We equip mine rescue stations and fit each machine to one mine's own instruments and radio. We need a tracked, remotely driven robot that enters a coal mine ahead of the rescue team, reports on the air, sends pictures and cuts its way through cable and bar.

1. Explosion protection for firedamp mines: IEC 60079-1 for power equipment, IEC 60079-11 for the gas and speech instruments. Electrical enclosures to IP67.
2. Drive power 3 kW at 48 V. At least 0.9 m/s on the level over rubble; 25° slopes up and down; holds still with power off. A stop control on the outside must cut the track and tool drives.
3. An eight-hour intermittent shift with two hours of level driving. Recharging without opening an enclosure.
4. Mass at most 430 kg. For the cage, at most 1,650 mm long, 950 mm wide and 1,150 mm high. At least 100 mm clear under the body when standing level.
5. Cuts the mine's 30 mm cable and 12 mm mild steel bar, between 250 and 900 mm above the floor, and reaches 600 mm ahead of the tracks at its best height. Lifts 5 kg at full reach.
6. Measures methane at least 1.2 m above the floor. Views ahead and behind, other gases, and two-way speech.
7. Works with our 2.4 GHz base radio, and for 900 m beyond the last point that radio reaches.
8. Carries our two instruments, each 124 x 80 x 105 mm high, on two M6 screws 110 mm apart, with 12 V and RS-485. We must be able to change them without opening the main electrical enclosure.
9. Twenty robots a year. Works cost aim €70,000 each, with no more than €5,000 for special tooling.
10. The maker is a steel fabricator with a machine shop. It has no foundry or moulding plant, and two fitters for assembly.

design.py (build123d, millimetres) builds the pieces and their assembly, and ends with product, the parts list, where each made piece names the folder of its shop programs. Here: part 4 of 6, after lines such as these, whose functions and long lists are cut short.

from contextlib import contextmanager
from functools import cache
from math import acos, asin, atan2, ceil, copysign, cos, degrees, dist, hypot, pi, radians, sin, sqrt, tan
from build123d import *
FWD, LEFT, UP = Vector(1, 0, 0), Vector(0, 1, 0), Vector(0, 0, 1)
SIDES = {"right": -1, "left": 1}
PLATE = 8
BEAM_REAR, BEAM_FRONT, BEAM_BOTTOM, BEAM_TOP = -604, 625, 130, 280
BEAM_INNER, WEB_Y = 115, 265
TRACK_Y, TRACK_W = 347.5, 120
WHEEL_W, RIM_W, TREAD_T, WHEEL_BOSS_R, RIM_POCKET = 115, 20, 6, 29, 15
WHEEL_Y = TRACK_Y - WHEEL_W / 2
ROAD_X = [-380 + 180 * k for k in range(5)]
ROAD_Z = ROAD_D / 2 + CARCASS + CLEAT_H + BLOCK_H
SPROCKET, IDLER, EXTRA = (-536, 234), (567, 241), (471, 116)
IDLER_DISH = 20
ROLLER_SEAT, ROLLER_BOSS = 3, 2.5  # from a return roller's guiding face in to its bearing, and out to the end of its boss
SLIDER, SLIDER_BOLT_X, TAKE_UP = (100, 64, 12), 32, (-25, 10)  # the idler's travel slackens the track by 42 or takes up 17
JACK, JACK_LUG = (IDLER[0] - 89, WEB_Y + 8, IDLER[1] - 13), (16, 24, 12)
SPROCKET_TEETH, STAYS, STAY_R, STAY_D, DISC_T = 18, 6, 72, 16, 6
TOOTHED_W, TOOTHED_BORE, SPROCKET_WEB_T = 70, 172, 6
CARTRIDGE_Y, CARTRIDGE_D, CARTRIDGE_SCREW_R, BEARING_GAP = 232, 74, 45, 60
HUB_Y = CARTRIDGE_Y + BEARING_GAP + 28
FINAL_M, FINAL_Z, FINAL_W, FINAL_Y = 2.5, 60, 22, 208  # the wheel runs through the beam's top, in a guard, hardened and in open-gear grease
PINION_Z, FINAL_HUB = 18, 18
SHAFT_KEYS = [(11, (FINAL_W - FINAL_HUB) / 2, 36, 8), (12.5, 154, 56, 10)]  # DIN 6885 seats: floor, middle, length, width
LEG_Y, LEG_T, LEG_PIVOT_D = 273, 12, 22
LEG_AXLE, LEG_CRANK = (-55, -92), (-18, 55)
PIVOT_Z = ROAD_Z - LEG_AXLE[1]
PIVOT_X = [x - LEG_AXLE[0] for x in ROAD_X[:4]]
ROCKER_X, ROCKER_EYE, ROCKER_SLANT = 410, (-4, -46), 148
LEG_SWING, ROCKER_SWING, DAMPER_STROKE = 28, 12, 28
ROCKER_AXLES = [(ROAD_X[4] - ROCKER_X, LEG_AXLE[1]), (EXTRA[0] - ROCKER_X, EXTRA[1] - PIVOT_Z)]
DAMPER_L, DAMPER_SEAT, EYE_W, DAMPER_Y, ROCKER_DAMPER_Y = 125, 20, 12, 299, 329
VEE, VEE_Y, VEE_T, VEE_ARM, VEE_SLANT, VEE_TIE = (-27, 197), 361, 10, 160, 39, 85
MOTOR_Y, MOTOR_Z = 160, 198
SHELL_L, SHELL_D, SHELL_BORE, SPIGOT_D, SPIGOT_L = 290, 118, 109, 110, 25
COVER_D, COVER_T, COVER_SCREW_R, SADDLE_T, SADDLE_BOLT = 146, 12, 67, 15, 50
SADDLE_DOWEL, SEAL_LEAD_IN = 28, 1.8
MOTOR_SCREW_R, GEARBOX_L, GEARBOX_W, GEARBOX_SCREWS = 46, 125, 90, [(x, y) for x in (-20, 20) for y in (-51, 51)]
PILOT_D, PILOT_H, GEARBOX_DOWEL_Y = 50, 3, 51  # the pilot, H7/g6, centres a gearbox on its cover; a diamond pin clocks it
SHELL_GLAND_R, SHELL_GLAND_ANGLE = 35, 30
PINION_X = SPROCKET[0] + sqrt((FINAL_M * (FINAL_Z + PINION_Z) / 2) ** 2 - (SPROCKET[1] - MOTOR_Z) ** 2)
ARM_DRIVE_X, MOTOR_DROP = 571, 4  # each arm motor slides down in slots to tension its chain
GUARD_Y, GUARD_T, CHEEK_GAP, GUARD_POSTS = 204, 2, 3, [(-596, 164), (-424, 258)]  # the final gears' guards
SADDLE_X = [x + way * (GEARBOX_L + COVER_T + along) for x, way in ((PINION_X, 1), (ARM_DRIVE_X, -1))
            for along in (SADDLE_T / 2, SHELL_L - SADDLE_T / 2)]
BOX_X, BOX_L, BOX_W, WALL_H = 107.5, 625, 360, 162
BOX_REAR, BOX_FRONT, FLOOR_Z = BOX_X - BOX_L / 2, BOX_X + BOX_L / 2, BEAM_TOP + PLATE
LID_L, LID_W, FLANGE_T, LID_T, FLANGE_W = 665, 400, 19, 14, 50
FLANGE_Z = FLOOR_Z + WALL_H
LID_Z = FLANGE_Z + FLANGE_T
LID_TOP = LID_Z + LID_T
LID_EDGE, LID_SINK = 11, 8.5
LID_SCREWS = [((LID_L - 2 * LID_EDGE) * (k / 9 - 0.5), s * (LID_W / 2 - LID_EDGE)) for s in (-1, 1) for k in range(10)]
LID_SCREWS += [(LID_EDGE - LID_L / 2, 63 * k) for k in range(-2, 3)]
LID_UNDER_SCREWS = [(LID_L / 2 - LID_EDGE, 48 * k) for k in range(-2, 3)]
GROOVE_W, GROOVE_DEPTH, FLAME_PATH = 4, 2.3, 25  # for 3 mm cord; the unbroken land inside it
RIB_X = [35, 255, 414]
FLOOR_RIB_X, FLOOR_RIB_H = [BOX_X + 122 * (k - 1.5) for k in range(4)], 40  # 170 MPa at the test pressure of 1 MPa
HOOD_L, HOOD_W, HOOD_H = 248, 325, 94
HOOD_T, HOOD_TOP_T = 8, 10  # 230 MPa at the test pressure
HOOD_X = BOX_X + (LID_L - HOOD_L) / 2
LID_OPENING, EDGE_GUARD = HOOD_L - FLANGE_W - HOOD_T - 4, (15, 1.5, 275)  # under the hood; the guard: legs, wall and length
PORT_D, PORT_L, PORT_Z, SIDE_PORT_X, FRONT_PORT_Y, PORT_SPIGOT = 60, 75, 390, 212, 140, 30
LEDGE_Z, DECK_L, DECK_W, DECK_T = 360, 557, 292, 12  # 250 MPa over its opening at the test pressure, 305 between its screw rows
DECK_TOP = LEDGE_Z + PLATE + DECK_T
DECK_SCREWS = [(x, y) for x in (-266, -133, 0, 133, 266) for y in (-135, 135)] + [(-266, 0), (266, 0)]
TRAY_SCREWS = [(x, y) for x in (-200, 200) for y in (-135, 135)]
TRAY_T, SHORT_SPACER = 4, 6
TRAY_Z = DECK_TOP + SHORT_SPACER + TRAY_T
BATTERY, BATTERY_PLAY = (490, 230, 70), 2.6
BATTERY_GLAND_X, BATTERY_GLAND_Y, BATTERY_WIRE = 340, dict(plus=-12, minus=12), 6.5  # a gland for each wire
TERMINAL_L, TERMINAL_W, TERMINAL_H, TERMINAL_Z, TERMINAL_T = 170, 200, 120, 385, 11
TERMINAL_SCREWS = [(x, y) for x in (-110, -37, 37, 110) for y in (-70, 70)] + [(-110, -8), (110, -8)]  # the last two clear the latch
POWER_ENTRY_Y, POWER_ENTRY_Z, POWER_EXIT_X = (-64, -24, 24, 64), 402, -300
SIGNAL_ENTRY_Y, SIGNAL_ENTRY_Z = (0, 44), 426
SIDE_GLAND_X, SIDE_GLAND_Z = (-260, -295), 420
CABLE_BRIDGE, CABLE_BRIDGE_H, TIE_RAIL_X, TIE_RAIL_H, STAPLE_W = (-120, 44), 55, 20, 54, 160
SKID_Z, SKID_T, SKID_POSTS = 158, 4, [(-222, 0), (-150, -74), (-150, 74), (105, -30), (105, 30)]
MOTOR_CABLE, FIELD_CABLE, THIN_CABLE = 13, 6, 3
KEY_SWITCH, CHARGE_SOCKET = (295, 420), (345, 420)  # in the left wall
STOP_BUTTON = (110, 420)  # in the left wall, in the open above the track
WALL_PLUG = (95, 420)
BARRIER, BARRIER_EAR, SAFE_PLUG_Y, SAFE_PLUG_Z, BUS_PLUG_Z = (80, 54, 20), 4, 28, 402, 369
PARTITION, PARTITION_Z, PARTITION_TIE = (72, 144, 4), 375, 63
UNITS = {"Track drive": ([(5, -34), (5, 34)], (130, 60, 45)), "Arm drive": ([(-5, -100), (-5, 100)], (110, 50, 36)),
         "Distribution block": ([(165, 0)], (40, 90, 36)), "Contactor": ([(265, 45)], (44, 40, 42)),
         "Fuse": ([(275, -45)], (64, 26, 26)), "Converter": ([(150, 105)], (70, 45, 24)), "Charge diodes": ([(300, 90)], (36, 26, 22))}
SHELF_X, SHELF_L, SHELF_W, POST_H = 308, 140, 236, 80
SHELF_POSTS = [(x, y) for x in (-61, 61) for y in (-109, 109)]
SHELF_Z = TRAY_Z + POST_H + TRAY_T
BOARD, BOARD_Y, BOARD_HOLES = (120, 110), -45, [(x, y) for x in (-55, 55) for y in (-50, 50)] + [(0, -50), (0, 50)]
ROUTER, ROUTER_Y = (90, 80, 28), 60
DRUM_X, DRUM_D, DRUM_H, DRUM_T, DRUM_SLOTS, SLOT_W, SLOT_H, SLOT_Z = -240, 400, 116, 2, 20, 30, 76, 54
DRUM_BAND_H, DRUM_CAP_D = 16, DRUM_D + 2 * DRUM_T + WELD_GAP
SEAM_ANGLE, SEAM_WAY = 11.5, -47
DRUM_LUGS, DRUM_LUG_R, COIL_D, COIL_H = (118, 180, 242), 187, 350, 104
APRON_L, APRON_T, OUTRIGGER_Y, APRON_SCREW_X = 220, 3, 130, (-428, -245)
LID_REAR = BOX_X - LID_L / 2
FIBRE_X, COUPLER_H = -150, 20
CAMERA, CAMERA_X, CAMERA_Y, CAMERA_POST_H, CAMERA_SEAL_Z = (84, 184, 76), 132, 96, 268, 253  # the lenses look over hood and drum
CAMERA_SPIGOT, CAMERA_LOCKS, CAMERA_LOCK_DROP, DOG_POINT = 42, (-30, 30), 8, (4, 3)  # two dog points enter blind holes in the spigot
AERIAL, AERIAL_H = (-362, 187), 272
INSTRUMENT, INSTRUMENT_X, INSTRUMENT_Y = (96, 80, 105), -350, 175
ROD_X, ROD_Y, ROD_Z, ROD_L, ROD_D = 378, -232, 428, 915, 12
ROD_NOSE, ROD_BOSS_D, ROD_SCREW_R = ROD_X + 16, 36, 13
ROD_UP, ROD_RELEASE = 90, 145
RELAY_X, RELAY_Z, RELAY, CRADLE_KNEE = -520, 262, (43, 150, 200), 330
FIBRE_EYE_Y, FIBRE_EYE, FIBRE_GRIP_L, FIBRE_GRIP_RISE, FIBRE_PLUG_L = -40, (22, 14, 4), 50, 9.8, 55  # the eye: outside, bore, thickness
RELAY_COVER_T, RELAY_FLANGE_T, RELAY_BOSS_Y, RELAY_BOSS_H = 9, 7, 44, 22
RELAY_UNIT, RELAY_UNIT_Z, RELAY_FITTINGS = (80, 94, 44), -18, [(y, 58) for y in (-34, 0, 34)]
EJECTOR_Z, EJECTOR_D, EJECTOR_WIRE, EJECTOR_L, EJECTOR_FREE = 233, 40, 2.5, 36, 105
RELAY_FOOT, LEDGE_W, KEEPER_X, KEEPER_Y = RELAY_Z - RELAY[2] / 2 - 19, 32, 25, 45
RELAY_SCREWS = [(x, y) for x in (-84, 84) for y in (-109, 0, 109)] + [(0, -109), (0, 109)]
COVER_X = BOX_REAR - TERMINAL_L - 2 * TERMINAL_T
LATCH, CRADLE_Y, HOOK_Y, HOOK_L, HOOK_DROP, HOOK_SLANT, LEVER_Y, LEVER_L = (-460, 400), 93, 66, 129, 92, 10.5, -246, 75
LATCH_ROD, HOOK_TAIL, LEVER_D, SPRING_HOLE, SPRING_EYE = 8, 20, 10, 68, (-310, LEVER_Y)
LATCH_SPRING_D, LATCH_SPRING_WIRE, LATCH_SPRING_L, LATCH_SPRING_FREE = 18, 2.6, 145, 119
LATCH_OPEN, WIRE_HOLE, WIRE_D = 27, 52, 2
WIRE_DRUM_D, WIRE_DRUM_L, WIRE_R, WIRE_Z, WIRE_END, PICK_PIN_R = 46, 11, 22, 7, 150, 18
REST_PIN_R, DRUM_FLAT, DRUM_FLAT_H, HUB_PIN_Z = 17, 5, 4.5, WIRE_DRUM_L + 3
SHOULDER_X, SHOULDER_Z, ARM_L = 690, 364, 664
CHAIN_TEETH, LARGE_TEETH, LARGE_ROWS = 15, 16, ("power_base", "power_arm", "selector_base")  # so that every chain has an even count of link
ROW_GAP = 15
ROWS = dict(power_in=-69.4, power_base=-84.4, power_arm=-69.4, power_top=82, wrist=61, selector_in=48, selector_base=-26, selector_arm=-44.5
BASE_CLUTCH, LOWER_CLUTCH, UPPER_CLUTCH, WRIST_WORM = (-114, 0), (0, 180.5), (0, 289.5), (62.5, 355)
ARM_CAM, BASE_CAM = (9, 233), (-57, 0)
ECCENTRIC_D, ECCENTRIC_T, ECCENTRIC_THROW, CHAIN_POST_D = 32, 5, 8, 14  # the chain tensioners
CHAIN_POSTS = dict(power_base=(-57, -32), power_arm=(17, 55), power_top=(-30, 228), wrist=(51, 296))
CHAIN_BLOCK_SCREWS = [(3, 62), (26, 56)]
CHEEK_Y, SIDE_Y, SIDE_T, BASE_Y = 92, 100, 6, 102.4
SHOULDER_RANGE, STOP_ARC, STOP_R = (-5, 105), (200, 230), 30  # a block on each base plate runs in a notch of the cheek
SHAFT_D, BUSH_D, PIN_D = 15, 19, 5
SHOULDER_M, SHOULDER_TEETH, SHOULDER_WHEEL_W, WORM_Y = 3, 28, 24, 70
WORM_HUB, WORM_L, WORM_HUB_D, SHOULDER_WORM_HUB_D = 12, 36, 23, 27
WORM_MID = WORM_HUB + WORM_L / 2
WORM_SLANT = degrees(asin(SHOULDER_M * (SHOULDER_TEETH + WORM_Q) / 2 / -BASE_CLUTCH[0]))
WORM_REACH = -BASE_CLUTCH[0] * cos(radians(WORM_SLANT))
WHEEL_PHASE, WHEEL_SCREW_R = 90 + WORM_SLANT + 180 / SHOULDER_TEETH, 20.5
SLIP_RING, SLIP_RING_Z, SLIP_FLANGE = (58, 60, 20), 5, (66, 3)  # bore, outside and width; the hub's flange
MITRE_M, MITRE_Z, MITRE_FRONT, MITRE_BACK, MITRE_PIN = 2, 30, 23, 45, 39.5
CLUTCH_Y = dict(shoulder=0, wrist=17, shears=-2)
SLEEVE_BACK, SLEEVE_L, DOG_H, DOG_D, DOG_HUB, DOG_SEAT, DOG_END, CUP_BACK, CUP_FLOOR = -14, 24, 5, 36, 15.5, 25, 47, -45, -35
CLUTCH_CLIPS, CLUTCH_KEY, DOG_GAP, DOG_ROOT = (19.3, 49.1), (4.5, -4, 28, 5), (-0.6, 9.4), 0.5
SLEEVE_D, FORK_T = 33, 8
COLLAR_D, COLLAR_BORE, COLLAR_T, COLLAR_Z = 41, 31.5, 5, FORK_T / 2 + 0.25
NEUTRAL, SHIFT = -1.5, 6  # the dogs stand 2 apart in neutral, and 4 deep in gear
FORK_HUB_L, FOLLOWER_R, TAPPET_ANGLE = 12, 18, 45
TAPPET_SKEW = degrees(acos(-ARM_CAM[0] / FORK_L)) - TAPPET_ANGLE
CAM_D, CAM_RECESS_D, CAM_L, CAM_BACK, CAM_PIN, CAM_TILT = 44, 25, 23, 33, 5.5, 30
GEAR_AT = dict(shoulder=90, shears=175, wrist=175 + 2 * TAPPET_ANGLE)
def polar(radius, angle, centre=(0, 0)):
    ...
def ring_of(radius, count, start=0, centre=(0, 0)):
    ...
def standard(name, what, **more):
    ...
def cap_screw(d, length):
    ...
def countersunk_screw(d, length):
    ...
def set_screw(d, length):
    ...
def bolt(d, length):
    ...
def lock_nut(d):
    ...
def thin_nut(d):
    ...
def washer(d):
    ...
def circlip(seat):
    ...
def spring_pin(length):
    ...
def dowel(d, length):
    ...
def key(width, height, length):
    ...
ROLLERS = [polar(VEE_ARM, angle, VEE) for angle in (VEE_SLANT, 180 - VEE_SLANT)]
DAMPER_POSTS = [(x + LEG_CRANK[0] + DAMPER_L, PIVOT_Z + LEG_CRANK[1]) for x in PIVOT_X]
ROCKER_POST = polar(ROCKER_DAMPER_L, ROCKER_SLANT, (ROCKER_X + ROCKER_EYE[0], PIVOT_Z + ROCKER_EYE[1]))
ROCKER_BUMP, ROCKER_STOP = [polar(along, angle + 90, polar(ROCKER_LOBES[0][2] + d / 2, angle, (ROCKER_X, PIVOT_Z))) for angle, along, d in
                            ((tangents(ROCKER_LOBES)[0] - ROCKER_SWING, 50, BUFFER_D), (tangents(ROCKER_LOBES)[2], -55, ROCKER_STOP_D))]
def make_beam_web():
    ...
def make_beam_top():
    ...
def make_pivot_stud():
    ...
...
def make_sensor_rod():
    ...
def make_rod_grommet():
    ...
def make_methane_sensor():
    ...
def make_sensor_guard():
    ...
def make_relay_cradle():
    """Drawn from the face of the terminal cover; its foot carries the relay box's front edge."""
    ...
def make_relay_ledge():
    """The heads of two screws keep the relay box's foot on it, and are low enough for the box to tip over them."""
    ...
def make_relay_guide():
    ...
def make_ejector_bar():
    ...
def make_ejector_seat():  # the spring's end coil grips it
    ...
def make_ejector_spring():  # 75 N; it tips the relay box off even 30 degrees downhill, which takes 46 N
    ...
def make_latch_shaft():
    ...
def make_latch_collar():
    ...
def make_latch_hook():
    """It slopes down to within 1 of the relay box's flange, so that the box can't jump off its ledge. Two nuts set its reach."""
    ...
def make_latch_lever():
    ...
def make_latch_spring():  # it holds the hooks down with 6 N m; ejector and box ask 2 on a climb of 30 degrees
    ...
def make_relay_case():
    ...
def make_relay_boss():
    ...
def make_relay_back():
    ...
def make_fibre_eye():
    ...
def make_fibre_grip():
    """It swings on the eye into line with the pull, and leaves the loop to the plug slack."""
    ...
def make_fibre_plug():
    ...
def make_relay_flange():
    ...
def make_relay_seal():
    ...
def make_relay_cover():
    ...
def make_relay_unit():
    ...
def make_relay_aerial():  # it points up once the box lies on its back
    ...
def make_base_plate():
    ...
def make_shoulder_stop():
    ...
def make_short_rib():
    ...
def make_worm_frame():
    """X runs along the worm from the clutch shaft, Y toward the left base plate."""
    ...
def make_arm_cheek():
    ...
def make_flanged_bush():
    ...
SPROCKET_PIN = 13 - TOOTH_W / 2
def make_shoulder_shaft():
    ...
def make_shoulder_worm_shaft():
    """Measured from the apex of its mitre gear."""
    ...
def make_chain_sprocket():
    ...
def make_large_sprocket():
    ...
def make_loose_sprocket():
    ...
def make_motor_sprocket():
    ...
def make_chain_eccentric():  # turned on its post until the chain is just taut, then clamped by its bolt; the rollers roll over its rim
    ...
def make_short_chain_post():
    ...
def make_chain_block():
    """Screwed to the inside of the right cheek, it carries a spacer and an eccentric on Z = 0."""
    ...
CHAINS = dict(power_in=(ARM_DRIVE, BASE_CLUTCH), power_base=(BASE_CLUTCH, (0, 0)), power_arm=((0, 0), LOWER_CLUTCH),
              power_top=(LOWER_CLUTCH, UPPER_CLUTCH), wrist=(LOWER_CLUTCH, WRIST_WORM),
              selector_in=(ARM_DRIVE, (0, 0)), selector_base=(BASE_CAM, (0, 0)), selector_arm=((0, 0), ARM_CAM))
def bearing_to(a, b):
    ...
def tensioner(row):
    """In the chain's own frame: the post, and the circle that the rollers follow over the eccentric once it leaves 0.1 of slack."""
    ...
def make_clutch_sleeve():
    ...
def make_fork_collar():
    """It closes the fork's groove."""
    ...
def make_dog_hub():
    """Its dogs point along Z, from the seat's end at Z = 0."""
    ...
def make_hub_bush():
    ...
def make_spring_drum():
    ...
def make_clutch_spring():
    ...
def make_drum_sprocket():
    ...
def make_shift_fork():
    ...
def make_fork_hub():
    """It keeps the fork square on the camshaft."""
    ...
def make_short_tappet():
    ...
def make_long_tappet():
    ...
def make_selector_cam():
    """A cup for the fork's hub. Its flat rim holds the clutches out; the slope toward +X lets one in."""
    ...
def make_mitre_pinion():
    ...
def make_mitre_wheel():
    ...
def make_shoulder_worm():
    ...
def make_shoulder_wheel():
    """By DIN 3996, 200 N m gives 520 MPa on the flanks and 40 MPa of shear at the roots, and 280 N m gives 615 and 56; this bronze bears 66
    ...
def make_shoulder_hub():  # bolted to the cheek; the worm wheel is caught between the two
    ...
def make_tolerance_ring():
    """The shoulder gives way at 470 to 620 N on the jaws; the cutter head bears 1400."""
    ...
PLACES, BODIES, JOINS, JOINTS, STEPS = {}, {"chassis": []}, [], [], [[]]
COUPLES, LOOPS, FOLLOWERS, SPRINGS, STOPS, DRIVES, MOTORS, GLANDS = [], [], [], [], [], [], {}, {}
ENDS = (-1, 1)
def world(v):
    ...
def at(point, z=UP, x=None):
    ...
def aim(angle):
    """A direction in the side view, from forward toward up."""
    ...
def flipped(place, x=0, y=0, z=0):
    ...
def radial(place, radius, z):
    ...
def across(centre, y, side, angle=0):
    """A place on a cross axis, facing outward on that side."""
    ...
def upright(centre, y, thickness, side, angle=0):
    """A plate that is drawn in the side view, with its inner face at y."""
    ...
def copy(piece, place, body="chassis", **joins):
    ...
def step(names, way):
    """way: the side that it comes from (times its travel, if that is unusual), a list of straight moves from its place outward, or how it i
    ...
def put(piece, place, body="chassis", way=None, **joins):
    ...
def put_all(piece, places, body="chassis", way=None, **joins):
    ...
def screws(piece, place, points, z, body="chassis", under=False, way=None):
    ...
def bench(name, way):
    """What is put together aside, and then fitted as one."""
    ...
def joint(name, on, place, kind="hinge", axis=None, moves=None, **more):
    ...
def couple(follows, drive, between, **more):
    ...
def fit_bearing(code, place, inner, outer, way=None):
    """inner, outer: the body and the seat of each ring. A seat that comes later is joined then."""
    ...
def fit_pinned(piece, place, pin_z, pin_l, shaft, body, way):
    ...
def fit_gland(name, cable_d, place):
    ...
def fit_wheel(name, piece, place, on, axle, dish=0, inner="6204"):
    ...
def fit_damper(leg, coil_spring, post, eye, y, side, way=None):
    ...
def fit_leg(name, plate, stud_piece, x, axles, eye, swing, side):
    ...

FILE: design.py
def fit_motor(name, kind, x, side, output, angle):
    """A motor in its shell with its gearbox. The travel drive points aft and outward, an arm drive forward and inward."""
    head, shaft_way = (-FWD, LEFT * side) if kind == "Travel" else (FWD, LEFT * -side)
    centre = Vector(x, side * MOTOR_Y, MOTOR_Z)
    front, shaft = at(centre - head * GEARBOX_L, head, LEFT * side), at(centre, shaft_way, aim(angle))
    spin, motor = joint(f"{name} rotor", "chassis", front), front * Pos(0, 0, -COVER_T - SPIGOT_L)
    entry = LEFT * -side * cos(radians(SHELL_GLAND_ANGLE)) + UP * head.X * sin(radians(SHELL_GLAND_ANGLE))
    back = at(front.position - head * (SHELL_L + 2 * COVER_T), -head, entry.rotate(Axis((0, 0, 0), head), SHELL_GLAND_ANGLE))
    with bench(f"{name} drive", LEFT * -side):
        tube = put(make_shell_tube, front * Pos(0, 0, -COVER_T - SHELL_L))
        saddles = [put(make_shell_saddle, front * Pos(0, 0, -COVER_T - SADDLE_T), weld=tube),
                   put(make_shell_saddle, front * Pos(0, 0, -COVER_T - SHELL_L), way=-head, weld=tube)]
        with bench(f"{name} motor", head):
            cover = put(make_shell_front_cover, front)
            put(make_shell_seal, front * Pos(0, 0, -COVER_T - 3.35), way=-head)
            put(make_motor_seal, front * Pos(0, 0, PILOT_H - 7), press=cover)
            put(make_diamond_pin, front * Pos(0, GEARBOX_DOWEL_Y, 0), press=cover)
            MOTORS[name] = [copy(f"{kind} stator", motor), copy(f"{kind} rotor", motor, spin)]
            step(MOTORS[name], -head)
            screws(cap_screw(5, 16), motor, ring_of(MOTOR_SCREW_R, 4, 45), -8, under=True)
            gearbox = [copy(f"{kind} gearbox", at(front.position, head, shaft_way)), copy(f"{kind} input", front, spin, clamp=MOTORS[name][1]),
                       copy(f"{kind} output", shaft, output)]
            step(gearbox, head)
            screws(cap_screw(6, 16), front, GEARBOX_SCREWS, 10, way=head * 220)  # class 12.9 at 15 N m, on dry faces, whose friction carries the torque
        screws(cap_screw(6, 25), front, COVER_SCREWS, 0, way=head * 220)
        with bench(f"{name} back cover", -head):
            put(make_shell_back_cover, back)
            put(make_shell_seal, back * Pos(0, 0, -COVER_T - 3.35), way=head)
            fit_gland(name, MOTOR_CABLE, back * Pos(*polar(SHELL_GLAND_R, SHELL_GLAND_ANGLE)))
        screws(cap_screw(6, 25), back, COVER_SCREWS, 0)
        if kind == "Travel":
            for saddle, at_x in zip(saddles, SADDLE_X):  # the dowels set the final gears' centre distance
                put(dowel(6, 14), across((at_x, MOTOR_Z - SADDLE_DOWEL), WEB_Y - 2, side), press=saddle)
            wheel = put(make_final_pinion, shaft * Pos(0, 0, FINAL_Y - MOTOR_Y), output)
            put(make_pinion_washer, shaft * Pos(0, 0, OUTPUT_L[kind]), output)
            put(cap_screw(6, 16), shaft * Pos(0, 0, OUTPUT_L[kind] + 2), output)
        else:
            row = at((x, ROWS[f"{name}_in"], MOTOR_Z), LEFT, aim(angle))
            wheel = put(make_motor_sprocket, row, output, shaft_way)
            put(set_screw(6, 20), radial(row * Rot(0, 0, 180), 30, 24), output)
    put_all(bolt(10, 20), [across((at_x, MOTOR_Z + s * SADDLE_BOLT), WEB_Y, side) for at_x in SADDLE_X if at_x * head.X > 0 for s in ENDS])
    joint(output, "chassis", shaft, axis=LEFT)
    couple(spin, output, gearbox[1:], ratio=RATIO[kind], unit=True)
    return wheel


MESH_ANGLE = degrees(atan2(MOTOR_Z - SPROCKET[1], PINION_X - SPROCKET[0]))


def fit_sprocket(name, side):
    out = LEFT * side

    def on_shaft(y, angle=MESH_ANGLE):
        return across(SPROCKET, y, side, angle)

    body = joint(f"{name} track", "chassis", on_shaft(TRACK_Y), axis=LEFT, moves=f"{name} sprocket")
    with bench(f"{name} cartridge", out):
        cartridge = put(make_bearing_cartridge, on_shaft(CARTRIDGE_Y, 0))
        rings = [fit_bearing("6007", on_shaft(CARTRIDGE_Y), (body, []), ("chassis", cartridge), -out)]
        put(make_bearing_spacer, on_shaft(CARTRIDGE_Y + 14), body)
        rings.append(fit_bearing("6007", on_shaft(HUB_Y - 14), (body, []), ("chassis", cartridge)))
        put(make_sprocket_seal, on_shaft(HUB_Y + 1), press=cartridge)
        shaft = put(make_sprocket_shaft, on_shaft(FINAL_Y), body, -out, press=rings)
        for (floor, middle, length, width), height in zip(SHAFT_KEYS, (7, 8)):
            put(key(width, height, length), on_shaft(FINAL_Y + middle) * Pos(floor, 0, 0), body, aim(MESH_ANGLE))
    screws(cap_screw(8, 20), on_shaft(WEB_Y, 0), ring_of(CARTRIDGE_SCREW_R, 4, 45), 10)
    gear = put(make_final_gear, on_shaft(FINAL_Y), body, -out)
    put(make_gear_retainer, flipped(on_shaft(FINAL_Y - FINAL_HUB)), body)
    put(bolt(10, 20), flipped(on_shaft(FINAL_Y - FINAL_HUB - 3)), body)
    with bench(body, out):
        hub = put(make_sprocket_hub, on_shaft(HUB_Y), body)
        web = put(make_sprocket_web, on_shaft(TRACK_Y - SPROCKET_WEB_T / 2, 0), body, -out, weld=hub)
        toothed = put(make_track_sprocket, on_shaft(TRACK_Y - TOOTHED_W / 2, 0), body, -out, weld=web)
        disc = put(make_sprocket_disc, on_shaft(WHEEL_Y + WHEEL_W - DISC_T), body, weld=hub)
        stays = put_all(make_sprocket_stay, [on_shaft(WHEEL_Y, 0) * Pos(*p) for p in ring_of(STAY_R, STAYS)], body, -out, weld=[web, disc])
        put(make_sprocket_ring, on_shaft(WHEEL_Y, 0), body, -out, weld=stays)
    put(make_sprocket_washer, on_shaft(WHEEL_Y + WHEEL_W), body)
    put(lock_nut(16), on_shaft(WHEEL_Y + WHEEL_W + 6), body)
    return gear, toothed


def fit_tensioner(name, side):
    out = LEFT * side
    for k, (angle, centre) in enumerate(zip((VEE_SLANT, 180 - VEE_SLANT), ROLLERS)):
        with bench(f"{name} tension arm {k + 1}", out):
            arm = put(make_tension_arm, across(VEE, VEE_Y + k * VEE_T, side, angle))
            axle = put(make_roller_axle, across(centre, WHEEL_Y, side), weld=arm)
            for end, which in zip(ENDS, ("inner", "outer")):
                place = at(across(centre, TRACK_Y + end * (WHEEL_W / 2 - RIM_W), side).position, out * end)
                body = joint(f"{name} {which} roller {k + 1}", "chassis", place, axis=LEFT)
                with bench(body, out * end):
                    roller = put(make_return_roller, place, body)
                    fit_bearing("6204", place * Pos(0, 0, ROLLER_SEAT), ("chassis", axle), (body, roller), out * -end)
                    put(circlip(47), flipped(place, z=ROLLER_SEAT - 0.05), body)
                put(washer(12), place * Pos(0, 0, ROLLER_SEAT + 14))
                put(lock_nut(12), place * Pos(0, 0, ROLLER_SEAT + 16.5))
    top = VEE_Y + 2 * VEE_T
    ties = [polar(VEE_TIE, angle, VEE) for angle in (VEE_SLANT, 180 - VEE_SLANT)]
    put(washer(12), across(VEE, top, side))
    put(lock_nut(12), across(VEE, top + 2.5, side))
    put(make_spacer, across(ties[0], top - VEE_T, side))
    put(make_turnbuckle, across((VEE[0], ties[0][1]), top, side))
    for tie, length in zip(ties, (30, 16)):
        put(bolt(8, length), across(tie, top + 8, side))


def fit_idler_slider(name, side, web):
    """The jack screw sets the track's tension, against the springs of the end wheels; two bolts then clamp the slider."""
    out, jack = LEFT * side, at((JACK[0], side * JACK[1], JACK[2]), FWD)
    put(make_jack_lug, jack, way=out, weld=web)
    with bench(f"{name} idler slider", out):
        slider = put(make_idler_slider, across(IDLER, WEB_Y, side))
        axle = put(make_idler_axle, across(IDLER, WEB_Y + SLIDER[2], side), weld=slider)
    inside, bolts = flipped(across(IDLER, WEB_Y - PLATE, side)), [(s * SLIDER_BOLT_X, 0) for s in ENDS]
    screws(washer(10), inside, bolts, 0)
    screws(bolt(10, 20), inside, bolts, 2)
    with bench(f"{name} jack screw", FWD * -50):
        put(bolt(8, 60), flipped(jack, z=IDLER[0] - SLIDER[0] / 2 - JACK[0] - 60))
        put(thin_nut(8), flipped(jack), way=FWD)
    return axle


def fit_track_unit(name, side, arm_motor):
    out = LEFT * side
    web = put(make_beam_web, upright((0, 0), WEB_Y - PLATE, PLATE, side))
    top = put(make_beam_top, at((0, 0, BEAM_TOP - PLATE * (side > 0)), UP * side), way=-out, weld=web)
    put(make_gear_cheek, upright(SPROCKET, FINAL_Y + FINAL_W + CHEEK_GAP, GUARD_T, side), way=-out, weld=top)
    put_all(make_guard_post, [flipped(across(post, WEB_Y - PLATE, side)) for post in GUARD_POSTS], weld=web)
    for piece, centres in ((make_pivot_stud, [(x, PIVOT_Z) for x in PIVOT_X + [ROCKER_X]]), (make_beam_stud, DAMPER_POSTS),
                           (make_long_beam_stud, [ROCKER_POST]), (make_tension_post, [VEE])):
        put_all(piece, [across(centre, WEB_Y, side) for centre in centres], weld=web)
    rebound = put(make_rocker_stop, across(ROCKER_STOP, WEB_Y, side), weld=web)
    bump = put(make_bump_stud, across(ROCKER_BUMP, WEB_Y, side), weld=web)
    idler_axle = fit_idler_slider(name, side, web)
    buffer = put(make_bump_buffer, across(ROCKER_BUMP, LEG_Y - 1, side), press=bump)

    gear, sprocket = fit_sprocket(name, side)
    put(make_left_gear_guard if side > 0 else make_right_gear_guard, at((SPROCKET[0], side * GUARD_Y, SPROCKET[1]), -LEFT), way=-out)
    put_all(cap_screw(6, 12), [flipped(across(post, GUARD_Y, side)) for post in GUARD_POSTS])
    pinion = fit_motor(name, "Travel", PINION_X, side, f"{name} pinion", MESH_ANGLE + 180 + 180 / PINION_Z)
    couple(f"{name} pinion", f"{name} track", [pinion, gear], ratio=-FINAL_Z / PINION_Z)
    DRIVES.append(dict(joint=f"{name} track", by=MOTORS[name], rated=140, peak=280, speed=510, brake=True))
    arm_sprocket = fit_motor(arm_motor, arm_motor.capitalize(), ARM_DRIVE_X, side, f"{arm_motor} output", 0)

    for k, x in enumerate(PIVOT_X):
        leg = f"{name} leg {k + 1}"
        _, axles = fit_leg(leg, make_leg, make_leg_stud, x, [LEG_AXLE], LEG_CRANK, LEG_SWING, side)
        ends = fit_damper(leg, make_suspension_spring, DAMPER_POSTS[k], (x + LEG_CRANK[0], PIVOT_Z + LEG_CRANK[1]), DAMPER_Y, side)
        STOPS.extend(dict(joint=leg, at=limit, between=ends) for limit in (0, LEG_SWING))
        fit_wheel(f"{name} wheel {k + 1}", make_road_wheel, across((ROAD_X[k], ROAD_Z), WHEEL_Y, side), leg, axles[0])
    rocker = f"{name} rocker"
    plate, axles = fit_leg(rocker, make_rocker, make_rocker_stud, ROCKER_X, ROCKER_AXLES, ROCKER_EYE, ROCKER_SWING, side)
    STOPS.extend(dict(joint=rocker, at=limit, between=[plate, stop]) for limit, stop in ((0, rebound), (ROCKER_SWING, buffer)))
    fit_wheel(f"{name} wheel 5", make_road_wheel, across((ROAD_X[4], ROAD_Z), WHEEL_Y, side), rocker, axles[0])
    fit_wheel(f"{name} extra wheel", make_extra_wheel, across(EXTRA, WHEEL_Y, side), rocker, axles[1])
    fit_damper(rocker, make_rocker_spring, ROCKER_POST, (ROCKER_X + ROCKER_EYE[0], PIVOT_Z + ROCKER_EYE[1]), ROCKER_DAMPER_Y, side,
               [out * 29, aim(ROCKER_SLANT - 90) * 75, out * 100])
    fit_wheel(f"{name} idler", make_idler, across(IDLER, WHEEL_Y, side), "chassis", idler_axle, IDLER_DISH, "6005")
    fit_tensioner(name, side)
    track = put(make_track, at((0, side * TRACK_Y, 0), -LEFT), way="wound")  # endless: it is wound on with the idler slid back, and runs round
    for body, (wheel, *_) in BODIES.items():
        if body.startswith(name) and any(kind in body for kind in ("wheel", "idler", "roller")):
            couple(body, f"{name} track", [wheel, sprocket], belt=track)
    return arm_sprocket


BOX = at((BOX_X, 0, 0))
PORTS = [across((SIDE_PORT_X, PORT_Z), BOX_W / 2, s) for s in ENDS] + [at((BOX_FRONT, s * FRONT_PORT_Y, PORT_Z), FWD) for s in ENDS]
ROD_BOSS, TERMINAL_COVER = across((ROD_X, ROD_Z), BOX_W / 2, -1), at((COVER_X, 0, TERMINAL_Z), FWD)


def weld_box():
    floor = put(make_box_floor, BOX * Pos(0, 0, BEAM_TOP))
    put_all(make_floor_rib, [at((x - PLATE / 2, 0, BEAM_TOP), FWD) for x in FLOOR_RIB_X], way=-UP, weld=floor)
    put_all(make_skid_post, [at((*p, SKID_Z + SKID_T)) for p in SKID_POSTS], way=-UP, weld=floor)
    put_all(make_cable_bridge, [at((CABLE_BRIDGE[0], s * CABLE_BRIDGE[1], BEAM_TOP), -UP) for s in ENDS], weld=floor)
    stops = [at((BOX_X + s * (BATTERY[0] / 2 + BATTERY_PLAY + 5), -40, FLOOR_Z + 5), LEFT) for s in ENDS]
    put_all(make_battery_stop, stops, way=UP, weld=floor)
    walls = [put(piece, upright((BOX_X, WALL_Z), BOX_W / 2 - PLATE, PLATE, s), way=UP, weld=floor) for piece, s in ((make_right_wall, -1), (make_left_wall, 1))]
    walls += [put(piece, at((x, 0, WALL_Z), FWD), way=UP, weld=[floor] + walls) for piece, x in ((make_front_wall, BOX_FRONT - PLATE), (make_rear_wall, BOX_REAR))]
    for s, wall in zip(ENDS, walls):
        put_all(make_floor_gusset, [at((x - s * PLATE / 2, 0, FLOOR_Z), FWD * s, LEFT * s) for x in FLOOR_RIB_X], way=UP, weld=[floor, wall])
    put(make_deck_ledge, BOX * Pos(0, 0, LEDGE_Z), weld=walls)
    ports = [put(make_sensor_port, place, weld=walls[min(k, 2)]) for k, place in enumerate(PORTS)]
    put(make_rod_boss, ROD_BOSS, weld=walls[0])
    flange = put(make_box_flange, BOX * Pos(0, 0, FLANGE_Z), weld=walls)
    for s, wall in zip(ENDS, walls):
        put_all(make_wall_rib, [at((x, s * (BOX_W / 2 + 5), FLOOR_Z)) for x in RIB_X], way=LEFT * s, weld=wall)
    tube = put(make_terminal_box, TERMINAL_COVER * Pos(0, 0, 2 * TERMINAL_T), way=-FWD, weld=walls[3])
    put(make_terminal_flange, TERMINAL_COVER * Pos(0, 0, 2 * TERMINAL_T) * Rot(0, 180, 0), way=-FWD, weld=tube)
    put_all(make_outrigger, [at((LID_REAR, s * OUTRIGGER_Y, (FLANGE_Z + LID_TOP - APRON_T) / 2), -FWD, UP) for s in ENDS], weld=flange)
    return ports


def fit_unit(piece, place, size, screw=None, ear=3, way=None):
    name = put(piece, place, way=way)
    screws(screw or cap_screw(4, 8), place, ears((0, 0), size), ear)
    return name


ENTRIES = dict(zip(("power", "right", "left", "selector"), POWER_ENTRY_Y))
MOTOR_SOCKETS = {name: at((POWER_EXIT_X, y, TERMINAL_Z - TERMINAL_H / 2), -UP) for name, y in ENTRIES.items()}
ROD_MOTOR_PLACE = at((ROD_X, PLATE + 2 - BOX_W / 2, ROD_Z), LEFT, -FWD)
SHELF = at((SHELF_X, 0, SHELF_Z))


def fill_box(ports):
    for port, place in zip(ports, PORTS):
        put(make_range_sensor, place * Pos(0, 0, 2))
        put(make_port_glass, place * Pos(0, 0, PORT_L - 31), glue=port)
        put(make_port_ring, place * Pos(0, 0, PORT_L - 5))
    put(make_key_switch, across(KEY_SWITCH, BOX_W / 2, 1))
    put(make_charge_socket, across(CHARGE_SOCKET, BOX_W / 2, 1))
    put(make_stop_button, across(STOP_BUTTON, BOX_W / 2, 1))
    put(make_wall_plug, across(WALL_PLUG, BOX_W / 2, -1))
    for n, s in enumerate(ENDS):
        put(make_battery_buffer, at((BOX_X + s * (BATTERY[0] / 2 + BATTERY_PLAY), 0, FLOOR_Z + 10), FWD * -s), way=UP, glue=f"Battery stop-{n + 1}")
        for k in (0, 2):
            put(make_battery_buffer, at((sum(FLOOR_RIB_X[k:k + 2]) / 2, s * (BATTERY[1] / 2 + BATTERY_PLAY), FLOOR_Z + 10), LEFT * -s), way=UP,
                glue=[f"Floor gusset-{4 * n + k + j}" for j in (1, 2)])
    put(make_battery, BOX * Pos(0, 0, FLOOR_Z))
    with bench("battery deck", UP):
        deck = put(make_battery_deck, BOX * Pos(0, 0, LEDGE_Z + PLATE))
        put(make_battery_pad, flipped(BOX, z=LEDGE_Z + PLATE), glue=deck)
        for pole, y in BATTERY_GLAND_Y.items():
            fit_gland(pole, BATTERY_WIRE, at((BATTERY_GLAND_X, y, DECK_TOP)))
    screws(bolt(8, 20), BOX, DECK_SCREWS, DECK_TOP)
    screws(make_short_spacer, BOX, TRAY_SCREWS, DECK_TOP)
    with bench("apparatus", UP):
        tray = put(make_apparatus_tray, at((0, 0, TRAY_Z - TRAY_T)))
        put(make_tie_rail, at((TIE_RAIL_X, 0, TRAY_Z)), weld=tray)
        for piece, (centres, size) in UNITS.items():
            for centre in centres:
                fit_unit(piece, at((*centre, TRAY_Z)), size)
    screws(cap_screw(8, 30), BOX, TRAY_SCREWS, TRAY_Z)

    put(make_rod_seal, ROD_BOSS * Pos(0, 0, 20.3))
    MOTORS["rod"] = [copy(make_rod_motor, ROD_MOTOR_PLACE), copy(make_rod_motor_shaft, ROD_MOTOR_PLACE, "rod")]
    step(MOTORS["rod"], [LEFT * 75, FWD * -15, UP * 200])
    screws(cap_screw(4, 40), ROD_MOTOR_PLACE, ring_of(ROD_SCREW_R, 4, 45), 33, way=[LEFT * 50, FWD * -15, UP * 200])
    for name, y in ENTRIES.items():
        fit_gland(f"{name} entry", MOTOR_CABLE, at((BOX_REAR + PLATE, y, POWER_ENTRY_Z), FWD))
        put(make_motor_socket, MOTOR_SOCKETS[name])
    for name, y in zip(("signal entry", "aerial entry"), SIGNAL_ENTRY_Y):
        fit_gland(name, THIN_CABLE if "aerial" in name else FIELD_CABLE, at((BOX_REAR + PLATE, y, SIGNAL_ENTRY_Z), FWD))
    for s, names in zip(ENDS, (("methane", "audio"), ("aerial", "gas"))):
        for name, x in zip(names, SIDE_GLAND_X):
            fit_gland(name, THIN_CABLE if "aerial" in name else FIELD_CABLE, across((x, SIDE_GLAND_Z), TERMINAL_W / 2, s))

    screws(make_shelf_post, SHELF, SHELF_POSTS, -TRAY_T - POST_H)
    with bench("upper shelf", UP):
        shelf = put(make_upper_shelf, SHELF * Pos(0, 0, -TRAY_T))
        put_all(standard("Standoff", "STANDOFF M3x10"), [SHELF * Pos(x, BOARD_Y + y, -TRAY_T) for x, y in BOARD_HOLES], way=-UP, press=shelf)
        put(make_controller_board, SHELF * Pos(0, BOARD_Y, 10 - TRAY_T))
        screws(cap_screw(3, 6), SHELF * Pos(0, BOARD_Y, 10 - TRAY_T), BOARD_HOLES, 1.6)
        fit_unit(make_router, SHELF * Pos(0, ROUTER_Y, 0), ROUTER)
    screws(cap_screw(4, 8), SHELF, SHELF_POSTS, 0)

def close_box():
    latch = across(LATCH, 0, 1)
    joint("relay latch", "chassis", latch, range=[0, LATCH_OPEN + 1])
    put(make_terminal_seal, TERMINAL_COVER * Pos(0, 0, TERMINAL_T + GROOVE_DEPTH / 2), way=-FWD)
    with bench("terminal cover", [FWD * -40, UP * -8, FWD * -300]):
        cover = put(make_terminal_cover, TERMINAL_COVER)
        cradles = put_all(make_relay_cradle, [upright((COVER_X, 0), CRADLE_Y - 3, 6, s) for s in ENDS], way=-FWD, weld=cover)
        put(make_relay_ledge, at((RELAY_X - LEDGE_W / 2, 0, RELAY_FOOT - PLATE / 2), LEFT), way=-FWD, weld=cradles)
        for s, cradle in zip(ENDS, cradles):
            put(make_relay_guide, at((RELAY_X - 3, s * (CRADLE_Y + 6), RELAY_FOOT)), way=LEFT * s, weld=cradle)
        bar = put(make_ejector_bar, flipped(EJECTOR), way=FWD * 40, weld=cradles)
        put(make_ejector_seat, EJECTOR, weld=bar)
        shaft = put(make_latch_shaft, latch, "relay latch", -LEFT)
        for s in ENDS:
            collar = across(LATCH, CRADLE_Y + 3.3, s, 180)
            put(make_latch_collar, collar, "relay latch")
            put(set_screw(6, 6), radial(collar, 14, 6), "relay latch")
        put(make_latch_lever, at((LATCH[0], LEVER_Y, LATCH[1]), -UP), "relay latch", weld=shaft)
        put(make_terminal_partition, at((COVER_X + TERMINAL_T, 0, PARTITION_Z)), way=FWD, weld=cover)
        fit_unit(make_barrier_block, TERMINAL_COVER * Pos(0, 0, TERMINAL_T), BARRIER, ear=BARRIER_EAR, way=UP * 80)
    screws(cap_screw(6, 20), TERMINAL_COVER, TERMINAL_SCREWS, 0, under=True)
    eye, hole = Vector(*SPRING_EYE, BEAM_TOP + 21), Vector(LATCH[0], LEVER_Y, LATCH[1] - SPRING_HOLE)
    along = (hole - eye).normalized()
    start = eye + along * 1.3
    spring = put(make_latch_spring, at(start, along, LEFT), way=-LEFT * 30)
    SPRINGS.append({"copy": spring, "from": ["chassis", world(start)], "to": ["relay latch", world(start + along * LATCH_SPRING_L)]})

    put(make_lid_seal, BOX * Pos(0, 0, LID_Z - GROOVE_DEPTH / 2))
    with bench("lid", UP):
        lid, middle = put(make_lid, BOX * Pos(0, 0, LID_Z)), LID_TOP + (HOOD_H - HOOD_TOP_T) / 2
        posts = [at((CAMERA_X, s * CAMERA_Y, LID_TOP), UP, LEFT * s) for s in ENDS]
        put_all(make_camera_post, posts, weld=lid)
        sides = put_all(make_hood_side, [upright((HOOD_X, middle), HOOD_W / 2 - HOOD_T, HOOD_T, s) for s in ENDS], way=UP, weld=lid)
        ends = put_all(make_hood_end, [at((HOOD_X + s * (HOOD_L / 2 - HOOD_T), 0, middle), FWD * s) for s in ENDS], way=UP, weld=[lid] + sides)
        put(make_hood_top, at((HOOD_X, 0, LID_TOP + HOOD_H - HOOD_TOP_T)), weld=sides + ends)
        put(make_fibre_coupler, at((FIBRE_X, 0, LID_TOP)))
        put(make_edge_guard, BOX * Pos(LID_L / 2 - FLANGE_W - LID_OPENING, 0, LID_Z), way=FWD - UP, glue=lid)
    screws(cap_screw(8, 20), BOX, LID_SCREWS, LID_TOP - LID_SINK, way=UP * 200)
    screws(cap_screw(6, 25), BOX, LID_UNDER_SCREWS, FLANGE_Z, under=True)
    for s, post in zip(ENDS, posts):  # the left camera looks ahead, the right one aft
        put(make_camera_seal, post * Pos(0, 0, CAMERA_SEAL_Z))
        camera = at(post.position + UP * CAMERA_POST_H, UP, FWD * s)
        step([copy(make_camera, camera)] + [copy(piece, camera * at(p, FWD)) for piece, p in zip((make_camera_lamp, make_camera_lens), CAMERA_WINDOWS)], UP)
        for angle in CAMERA_LOCKS:
            put(make_camera_screw, radial(post * Rot(0, 0, angle), 22.3 - DOG_POINT[1], CAMERA_POST_H - CAMERA_LOCK_DROP))


RELAY_COVER, EJECTOR = at((RELAY_X - RELAY_COVER_T, 0, RELAY_Z), FWD), at((RELAY_X + EJECTOR_L, 0, EJECTOR_Z), -FWD)
RELAY_COUPLER = RELAY_COVER * at((RELAY_BOSS_Y, RELAY[2] / 2 + RELAY_BOSS_H, -RELAY_FLANGE_T - RELAY[0] / 2), LEFT)
RELAY_EYE = at((RELAY_COUPLER.position.X, FIBRE_EYE_Y, RELAY_Z + (RELAY[2] + FIBRE_EYE[0]) / 2), UP, LEFT)
FIBRE_GRIP, FIBRE_PLUG = RELAY_EYE * Pos(0, 0, FIBRE_EYE[1] / 2 + 6.4) * Rot(0, 0, 90), RELAY_COUPLER * Pos(0, 0, COUPLER_H - 10)
LID_PLUG = at((FIBRE_X, 0, LID_TOP + COUPLER_H - 10))


def fit_outside():
    apron = at((0, 0, LID_TOP - APRON_T))
    put(make_drum_apron, apron)
    screws(cap_screw(5, 10), apron, [(x, s * OUTRIGGER_Y) for x in APRON_SCREW_X for s in ENDS], APRON_T)
    put(make_aerial, apron * Pos(*AERIAL, APRON_T))
    put(thin_nut(12), flipped(apron, *AERIAL))
    for piece, s in ((make_audio_unit, -1), (make_gas_instrument, 1)):
        place = at((INSTRUMENT_X, s * INSTRUMENT_Y, BEAM_TOP), UP, FWD * s)
        put(piece, place, way=[UP * 25, LEFT * s * 160])
        put_all(bolt(6, 10), [place * Pos(*p, 3) for p in ears((0, 0), INSTRUMENT)], way=[UP * 110, LEFT * s * 300])

    hub, rod = at((ROD_X, ROD_HUB_Y, ROD_Z), -LEFT), at((ROD_NOSE, ROD_Y, ROD_Z), -FWD)
    joint("methane rod", "chassis", hub, axis=LEFT, moves="rod", range=[0, ROD_RELEASE])
    DRIVES.append(dict(joint="methane rod", by=MOTORS["rod"], rated=15, peak=15, speed=6, brake=True))  # its worm is the brake
    fit_pinned(make_rod_hub, hub, 8, 24, MOTORS["rod"][1], "rod", -LEFT)
    rest, loose = put(dowel(5, 20), ROD_BOSS * Pos(0, -REST_PIN_R, 31), press="Rod boss-1"), joint("wire drum", "chassis", hub, axis=LEFT, range=[0, DRUM_TURN + 1])
    with bench(loose, -LEFT * 100):
        drum = put(make_wire_drum, hub * Rot(0, 0, DRUM_REST), loose)
        pin = put(dowel(5, 14), hub * Pos(*polar(PICK_PIN_R, PICK_PIN_ANGLE), DRUM_FLAT_H + 14), loose, press=drum)
        put(cap_screw(4, 8), radial(hub * Rot(0, 0, WIRE_END), WIRE_DRUM_D / 2, WIRE_Z), loose)
    driver = put(dowel(5, 14), radial(hub * Rot(0, 0, 90), 20.5, HUB_PIN_Z), "rod", press="Rod hub-1")
    tube = put(make_sensor_rod, rod, "rod")
    STOPS.append(dict(joint=loose, at=0, between=[drum, rest]))
    FOLLOWERS.append(dict(joint=loose, between=[pin, driver], toward=-1))
    put(make_rod_grommet, rod, "rod", FWD, press=tube)
    put(set_screw(6, 12), hub * Pos(0, 0, ROD_HUB_Y - ROD_Y + 18), "rod")
    step([copy(make_methane_sensor, rod * Pos(0, 0, ROD_L), "rod", clamp=tube), copy(make_sensor_guard, rod * Pos(0, 0, ROD_L + 50), "rod")], -FWD)
    COUPLES.append(dict(follows="relay latch", drive=loose, ratio=LATCH_OPEN / DRUM_TURN, cable=True))  # true at both ends, 2 degrees off between


def fit_fibre():
    drum = at((DRUM_X, 0, LID_TOP))
    put(make_fibre_plug, LID_PLUG)
    with bench("fibre pack", UP):
        pad = put(make_coil_pad, drum)
        put(make_fibre_pack, drum * Pos(0, 0, DRUM_H - COIL_H), glue=pad)
    with bench("drum", UP):
        wall = put(make_drum_wall, drum * Rot(0, 0, SEAM_WAY))
        put_all(make_drum_lug, [drum * Rot(0, 0, angle) for angle in DRUM_LUGS], way=-UP, weld=wall)
        put(make_drum_band, drum * Rot(0, 0, SEAM_WAY + 180) * Pos(0, 0, DRUM_H - DRUM_BAND_H), weld=wall)
        put(make_drum_top, drum * Pos(0, 0, DRUM_H), weld=wall)
    screws(cap_screw(6, 10), drum, [polar(DRUM_LUG_R, angle) for angle in DRUM_LUGS], -APRON_T, under=True)


def fit_relay():
    flange = RELAY_COVER * Pos(0, 0, -RELAY_FLANGE_T)
    spring = put(make_ejector_spring, EJECTOR, press="Ejector seat-1")
    SPRINGS.append({"copy": spring, "from": ["chassis", world(EJECTOR.position)], "to": ["chassis", world((RELAY_X, 0, EJECTOR_Z))]})
    put_all(cap_screw(6, 10), [at((RELAY_X - KEEPER_X, s * KEEPER_Y, RELAY_FOOT)) for s in ENDS])
    with bench("relay box", [UP * 8, FWD * -300]):
        case = put(make_relay_case, flange * Pos(0, 0, -RELAY[0]))
        put(make_relay_back, flipped(flange, z=-RELAY[0]), weld=case)
        put(make_relay_flange, flange, weld=case, rests="Relay ledge-1")
        put(make_relay_boss, RELAY_COUPLER * Pos(0, 0, -RELAY_BOSS_H), weld=case)
        eye = put(make_fibre_eye, RELAY_EYE * Rot(90, 0, 0) * Pos(0, 0, -FIBRE_EYE[2] / 2), way=UP, weld=case)
        put(make_fibre_coupler, RELAY_COUPLER)
        put(make_relay_seal, RELAY_COVER * Pos(0, 0, -GROOVE_DEPTH / 2))
        with bench("relay cover", FWD):
            put(make_relay_cover, RELAY_COVER)
            for piece, centre in zip((make_key_switch, make_relay_aerial, make_charge_socket), RELAY_FITTINGS):
                put(piece, RELAY_COVER * Pos(*centre, RELAY_COVER_T))
            fit_unit(make_relay_unit, RELAY_COVER * at((0, RELAY_UNIT_Z, 0), -UP, LEFT), RELAY_UNIT, cap_screw(3, 6))
        screws(cap_screw(6, 16), flange, RELAY_SCREWS, 0, under=True)
    for name, s in SIDES.items():
        root, slope = Vector(LATCH[0], s * HOOK_Y, LATCH[1]), aim(180 + HOOK_SLANT)
        with bench(f"{name} hook", [slope * 32, UP * 30, FWD * -200]):
            put(make_latch_hook, at(root, -LEFT, slope), "relay latch")
            put(thin_nut(8), at(root + slope * 8, slope, LEFT), "relay latch", -slope)
        put(lock_nut(8), at(root - slope * 8, -slope, LEFT), "relay latch", [slope * -16, UP * 30, LEFT * s * 40])
    put(make_fibre_plug, FIBRE_PLUG)
    put(make_fibre_grip, FIBRE_GRIP, way="tied", linked=eye)


def on_arm(centre, y=0, way=LEFT, angle=0):
    return at((SHOULDER_X + centre[0], y, SHOULDER_Z + centre[1]), way, aim(angle))


def up_arm(height, x=0, angle=0):
    return at((SHOULDER_X + x, 0, SHOULDER_Z + height)) * Rot(0, 0, angle)


SHOULDER = (SHOULDER_X, SHOULDER_Z)
WHEELS = {}


def fit_chain_sprocket(row, centre, hub_way, shaft, body, way, angle=0, piece=None):
    piece = piece or (make_large_sprocket if row in LARGE_ROWS else make_chain_sprocket)
    WHEELS[row, body] = fit_pinned(piece, on_arm(centre, ROWS[row], hub_way, angle), SPROCKET_PIN, 32, shaft, body, way)


def chain_place(row):
    return on_arm(CHAINS[row][0], ROWS[row], LEFT, bearing_to(*CHAINS[row]))


def weld_chain_post(piece, row, plate, body):
    side = copysign(1, ROWS[row])
    put(piece, on_arm(CHAIN_POSTS[row], ROWS[row] + side * ECCENTRIC_T / 2, LEFT * side), body, LEFT * -side, weld=plate)


def fit_eccentric(row, body, bolt_l=16):
    post, centre = ((chain_place(row) * Pos(*p[:2])).position for p in tensioner(row))
    inward = LEFT * -copysign(1, ROWS[row])
    place = at(post - inward * ECCENTRIC_T / 2, inward, centre - post)
    put(make_chain_eccentric, place, body)
    put(bolt(8, bolt_l), place * Pos(0, 0, ECCENTRIC_T), body)


def fit_chain(row, link, follows, drive):
    name = put(row.replace("_", " ").capitalize() + " chain", chain_place(row), link, "wound")
    couple(follows, drive, [WHEELS[row, follows], WHEELS[row, drive]], belt=name)


def fit_clutch(name, piece, centre, link, body):
    """A shaft with its keyed sleeve, spring and drum, and the loose dog hub that the sleeve can drive."""
    place = on_arm(centre, CLUTCH_Y[name])
    joint(body, link, place)
    slide = joint(f"{name} clutch", body, place, "slide", range=[0, SHIFT])
    driven = joint(f"{name} dog hub", link, place)
    shaft = put(piece, on_arm(centre), body)
    put(key(5, 5, 28), place * Pos(CLUTCH_KEY[0], 0, CLUTCH_KEY[1]), body, FWD)
    put(circlip(SHAFT_D), place * Pos(0, 0, CLUTCH_CLIPS[0] + 0.05), body, LEFT * 120)
    sleeve = put(make_clutch_sleeve, place * Pos(0, 0, NEUTRAL), slide, -LEFT)
    put(make_fork_collar, place * Pos(0, 0, NEUTRAL + COLLAR_Z), slide, press=sleeve)
    spring = put(make_clutch_spring, place * Pos(0, 0, CUP_FLOOR), body, -LEFT)
    put(make_spring_drum, place * Pos(0, 0, CUP_BACK), body, -LEFT)
    put(set_screw(6, 16), radial(place, SHAFT_D / 2 + 16, (CUP_BACK + CUP_FLOOR) / 2), body)
    SPRINGS.append({"copy": spring, "from": [body, world(place.position + LEFT * CUP_FLOOR)], "to": [slide, world(place.position + LEFT * (SLEEVE_BACK + NEUTRAL))]})
    with bench(driven, LEFT):
        hub = put(make_dog_hub, flipped(place, z=DOG_END), driven)
        if name == "wrist":
            wheel = put(make_drum_sprocket, place * Pos(0, 0, DOG_SEAT), driven, LEFT, press=hub)
            put(set_screw(6, 12), radial(place, 26, DOG_SEAT + 5.5), driven)
        else:
            apex = on_arm(centre, WORM_Y, -LEFT, WORM_SLANT) if name == "shoulder" else on_arm(centre, 0, LEFT, 90)
            wheel = put(make_mitre_wheel, apex, driven, LEFT, press=hub)
            put(set_screw(6, 6), radial(apex, 20, MITRE_PIN), driven)
        put(make_hub_bush, place * Pos(0, 0, DOG_END), driven, press=hub)
    put(circlip(SHAFT_D), place * Pos(0, 0, CLUTCH_CLIPS[1] + 0.05), body, LEFT * 120)
    FOLLOWERS.append(dict(joint=slide, between=[sleeve, BODIES[f"{name} fork"][0]], toward=1))
    WHEELS[name, driven] = wheel
    return shaft


def fit_camshaft(piece, centre, link, body, clutches, row, hub_way):
    """A cam with a fork for each clutch. The second fork is turned over, so that the two tappets stand a quarter turn apart."""
    first, target = next(iter(clutches.items()))
    back, low = CLUTCH_Y[first] + CAM_BACK, bearing_to(centre, target) + TAPPET_SKEW + GEAR_AT[first]
    shaft = put(piece, on_arm(centre, angle=low), body)
    cam = fit_pinned(make_selector_cam, on_arm(centre, back, -LEFT, low), CAM_PIN, 40, shaft, body, LEFT)
    for (name, target), screw, s in zip(clutches.items(), (make_short_tappet, make_long_tappet), (1, -1)):
        angle = bearing_to(centre, target)
        place = on_arm(centre, CLUTCH_Y[name] + NEUTRAL - s * FORK_T / 2, LEFT * s, angle)
        fork = joint(f"{name} fork", link, place, "slide", LEFT, range=[0, SHIFT])
        with bench(fork, -LEFT):
            plate = put(make_shift_fork, place, fork)
            put(make_fork_hub, place, fork, press=plate)
            ball = on_arm(polar(FOLLOWER_R, angle + s * TAPPET_SKEW, centre), back - CAM_L - 3)
            tip = put(screw, ball, fork, glue=plate)  # set under the spring's load, then locked with thread adhesive
            FOLLOWERS.append(dict(joint=fork, between=[tip, cam], toward=1))
    fit_chain_sprocket(row, centre, hub_way, shaft, body, -LEFT, low)


def fit_bush(place, body, seat, way=None):
    return put(make_flanged_bush, place, body, way, press=seat)


def fit_base_plate(side):
    plate = put(make_base_plate, upright(SHOULDER, BASE_Y, PLATE, side))
    put_all(make_short_rib, [on_arm((-166, s * 40), side * (BASE_Y + PLATE + 10), FWD, 90) for s in ENDS], way=LEFT * side, weld=plate)
    put(make_shoulder_stop, upright(SHOULDER, BASE_Y - 10, 10, side), way=LEFT * -side, weld=plate)
    if side > 0:
        put(make_worm_frame, on_arm(BASE_CLUTCH, WORM_Y, aim(WORM_SLANT + 90), WORM_SLANT) * Pos(0, 0, -12.5), way=-LEFT, weld=plate)
    else:
        weld_chain_post(make_short_chain_post, "power_base", plate, "chassis")
        fit_eccentric("power_base", "chassis")
    for centre in ((0, 0), BASE_CAM, BASE_CLUTCH):
        fit_bush(on_arm(centre, side * (BASE_Y + PLATE), LEFT * side), "chassis", plate)


def fit_cheek(side):
    cheek = put(make_arm_cheek, upright(SHOULDER, CHEEK_Y, PLATE, side), "arm")
    if side < 0:
        face = ROWS["power_arm"] - ECCENTRIC_T / 2 - SHORT_SPACER
        put(make_chain_block, on_arm((0, 0), face, -LEFT), "arm", LEFT)
        screws(countersunk_screw(5, 16), on_arm((0, 0), -SIDE_Y, -LEFT), CHAIN_BLOCK_SCREWS, 0, "arm")
        put(make_short_spacer, on_arm(CHAIN_POSTS["power_arm"], face), "arm")
        fit_eccentric("power_arm", "arm", 20)
    fit_bush(on_arm((0, 0), side * SIDE_Y, LEFT * side), "arm", cheek)
    if side > 0:
        place = on_arm((0, 0), WORM_Y - SHOULDER_WHEEL_W / 2, LEFT, WHEEL_PHASE)
        with bench("shoulder wheel", -LEFT):
            hub = put(make_shoulder_hub, place, "arm")
            ring = put(make_tolerance_ring, place * Pos(0, 0, SLIP_RING_Z), "arm", press=hub)
            WHEELS["worm", "arm"] = put(make_shoulder_wheel, place, "arm", press=ring)
            fit_bush(flipped(place), "arm", hub)
        screws(cap_screw(8, 30), place, ring_of(WHEEL_SCREW_R, 6), SHOULDER_WHEEL_W / 2, "arm", under=True)
        STOPS.extend(dict(joint="shoulder", at=limit, between=[cheek, "Shoulder stop-1"]) for limit in SHOULDER_RANGE)


def fit_shoulder_shaft():
    """It carries the selector's drive to both camshafts, and the power on a loose sprocket."""
    live, loose = joint("shoulder shaft", "chassis", on_arm((0, 0))), joint("shoulder idler", "chassis", on_arm((0, 0)))
    shaft, idler = put(make_shoulder_shaft, on_arm((0, 0)), live), on_arm((0, 0), ROWS["power_base"] + ROW_GAP / 2)
    fit_chain_sprocket("selector_base", (0, 0), LEFT, shaft, live, LEFT)
    fit_chain_sprocket("selector_in", (0, 0), -LEFT, shaft, live, LEFT)
    place = on_arm((0, 0), ROWS["selector_arm"], -LEFT)
    crossing = joint("selector crossing", "arm", place)
    WHEELS["selector_arm", crossing] = put(make_chain_sprocket, place, crossing, -LEFT)
    put(spring_pin(32), radial(place, 0, SPROCKET_PIN), live, press=shaft)
    LOOPS.append(dict(between=[crossing, live], at=world(radial(place, 12, SPROCKET_PIN).position), axis=world(FWD)))
    with bench(loose, -LEFT):  # it runs between that sprocket's hub and the right cheek
        WHEELS["power_base", loose] = WHEELS["power_arm", loose] = sprocket = put(make_loose_sprocket, idler, loose)
        fit_bush(idler * Pos(0, 0, 12.8), loose, sprocket)
        fit_bush(flipped(idler, z=-12.8), loose, sprocket)


def fit_shoulder_worm():
    worm, frame = on_arm(BASE_CLUTCH, WORM_Y, aim(WORM_SLANT), WORM_SLANT - 90), "Worm frame-1"
    body, along, over = joint("shoulder worm", "chassis", worm), aim(WORM_SLANT), aim(WORM_SLANT + 90)
    fit_bush(worm * Pos(0, 0, WORM_REACH - WORM_MID - 2.2), "chassis", frame, [along * 12, over * 60])
    fit_bush(flipped(worm, z=WORM_REACH + WORM_L / 2 + 2.2), "chassis", frame, [along * -9, over * 60])
    screw = put(make_shoulder_worm, worm * Pos(0, 0, WORM_REACH - WORM_MID), body, over)
    with bench(body, -along):
        shaft = put(make_shoulder_worm_shaft, worm, body)
        WHEELS["mitre", body] = fit_pinned(make_mitre_pinion, worm, MITRE_PIN, 40, shaft, body, -along)
    put(spring_pin(24), radial(worm, 0, WORM_REACH - WORM_MID + WORM_HUB / 2), body, over, press=[shaft, screw])
    couple(body, "shoulder", [screw, WHEELS["worm", "arm"]], ratio=-SHOULDER_TEETH)
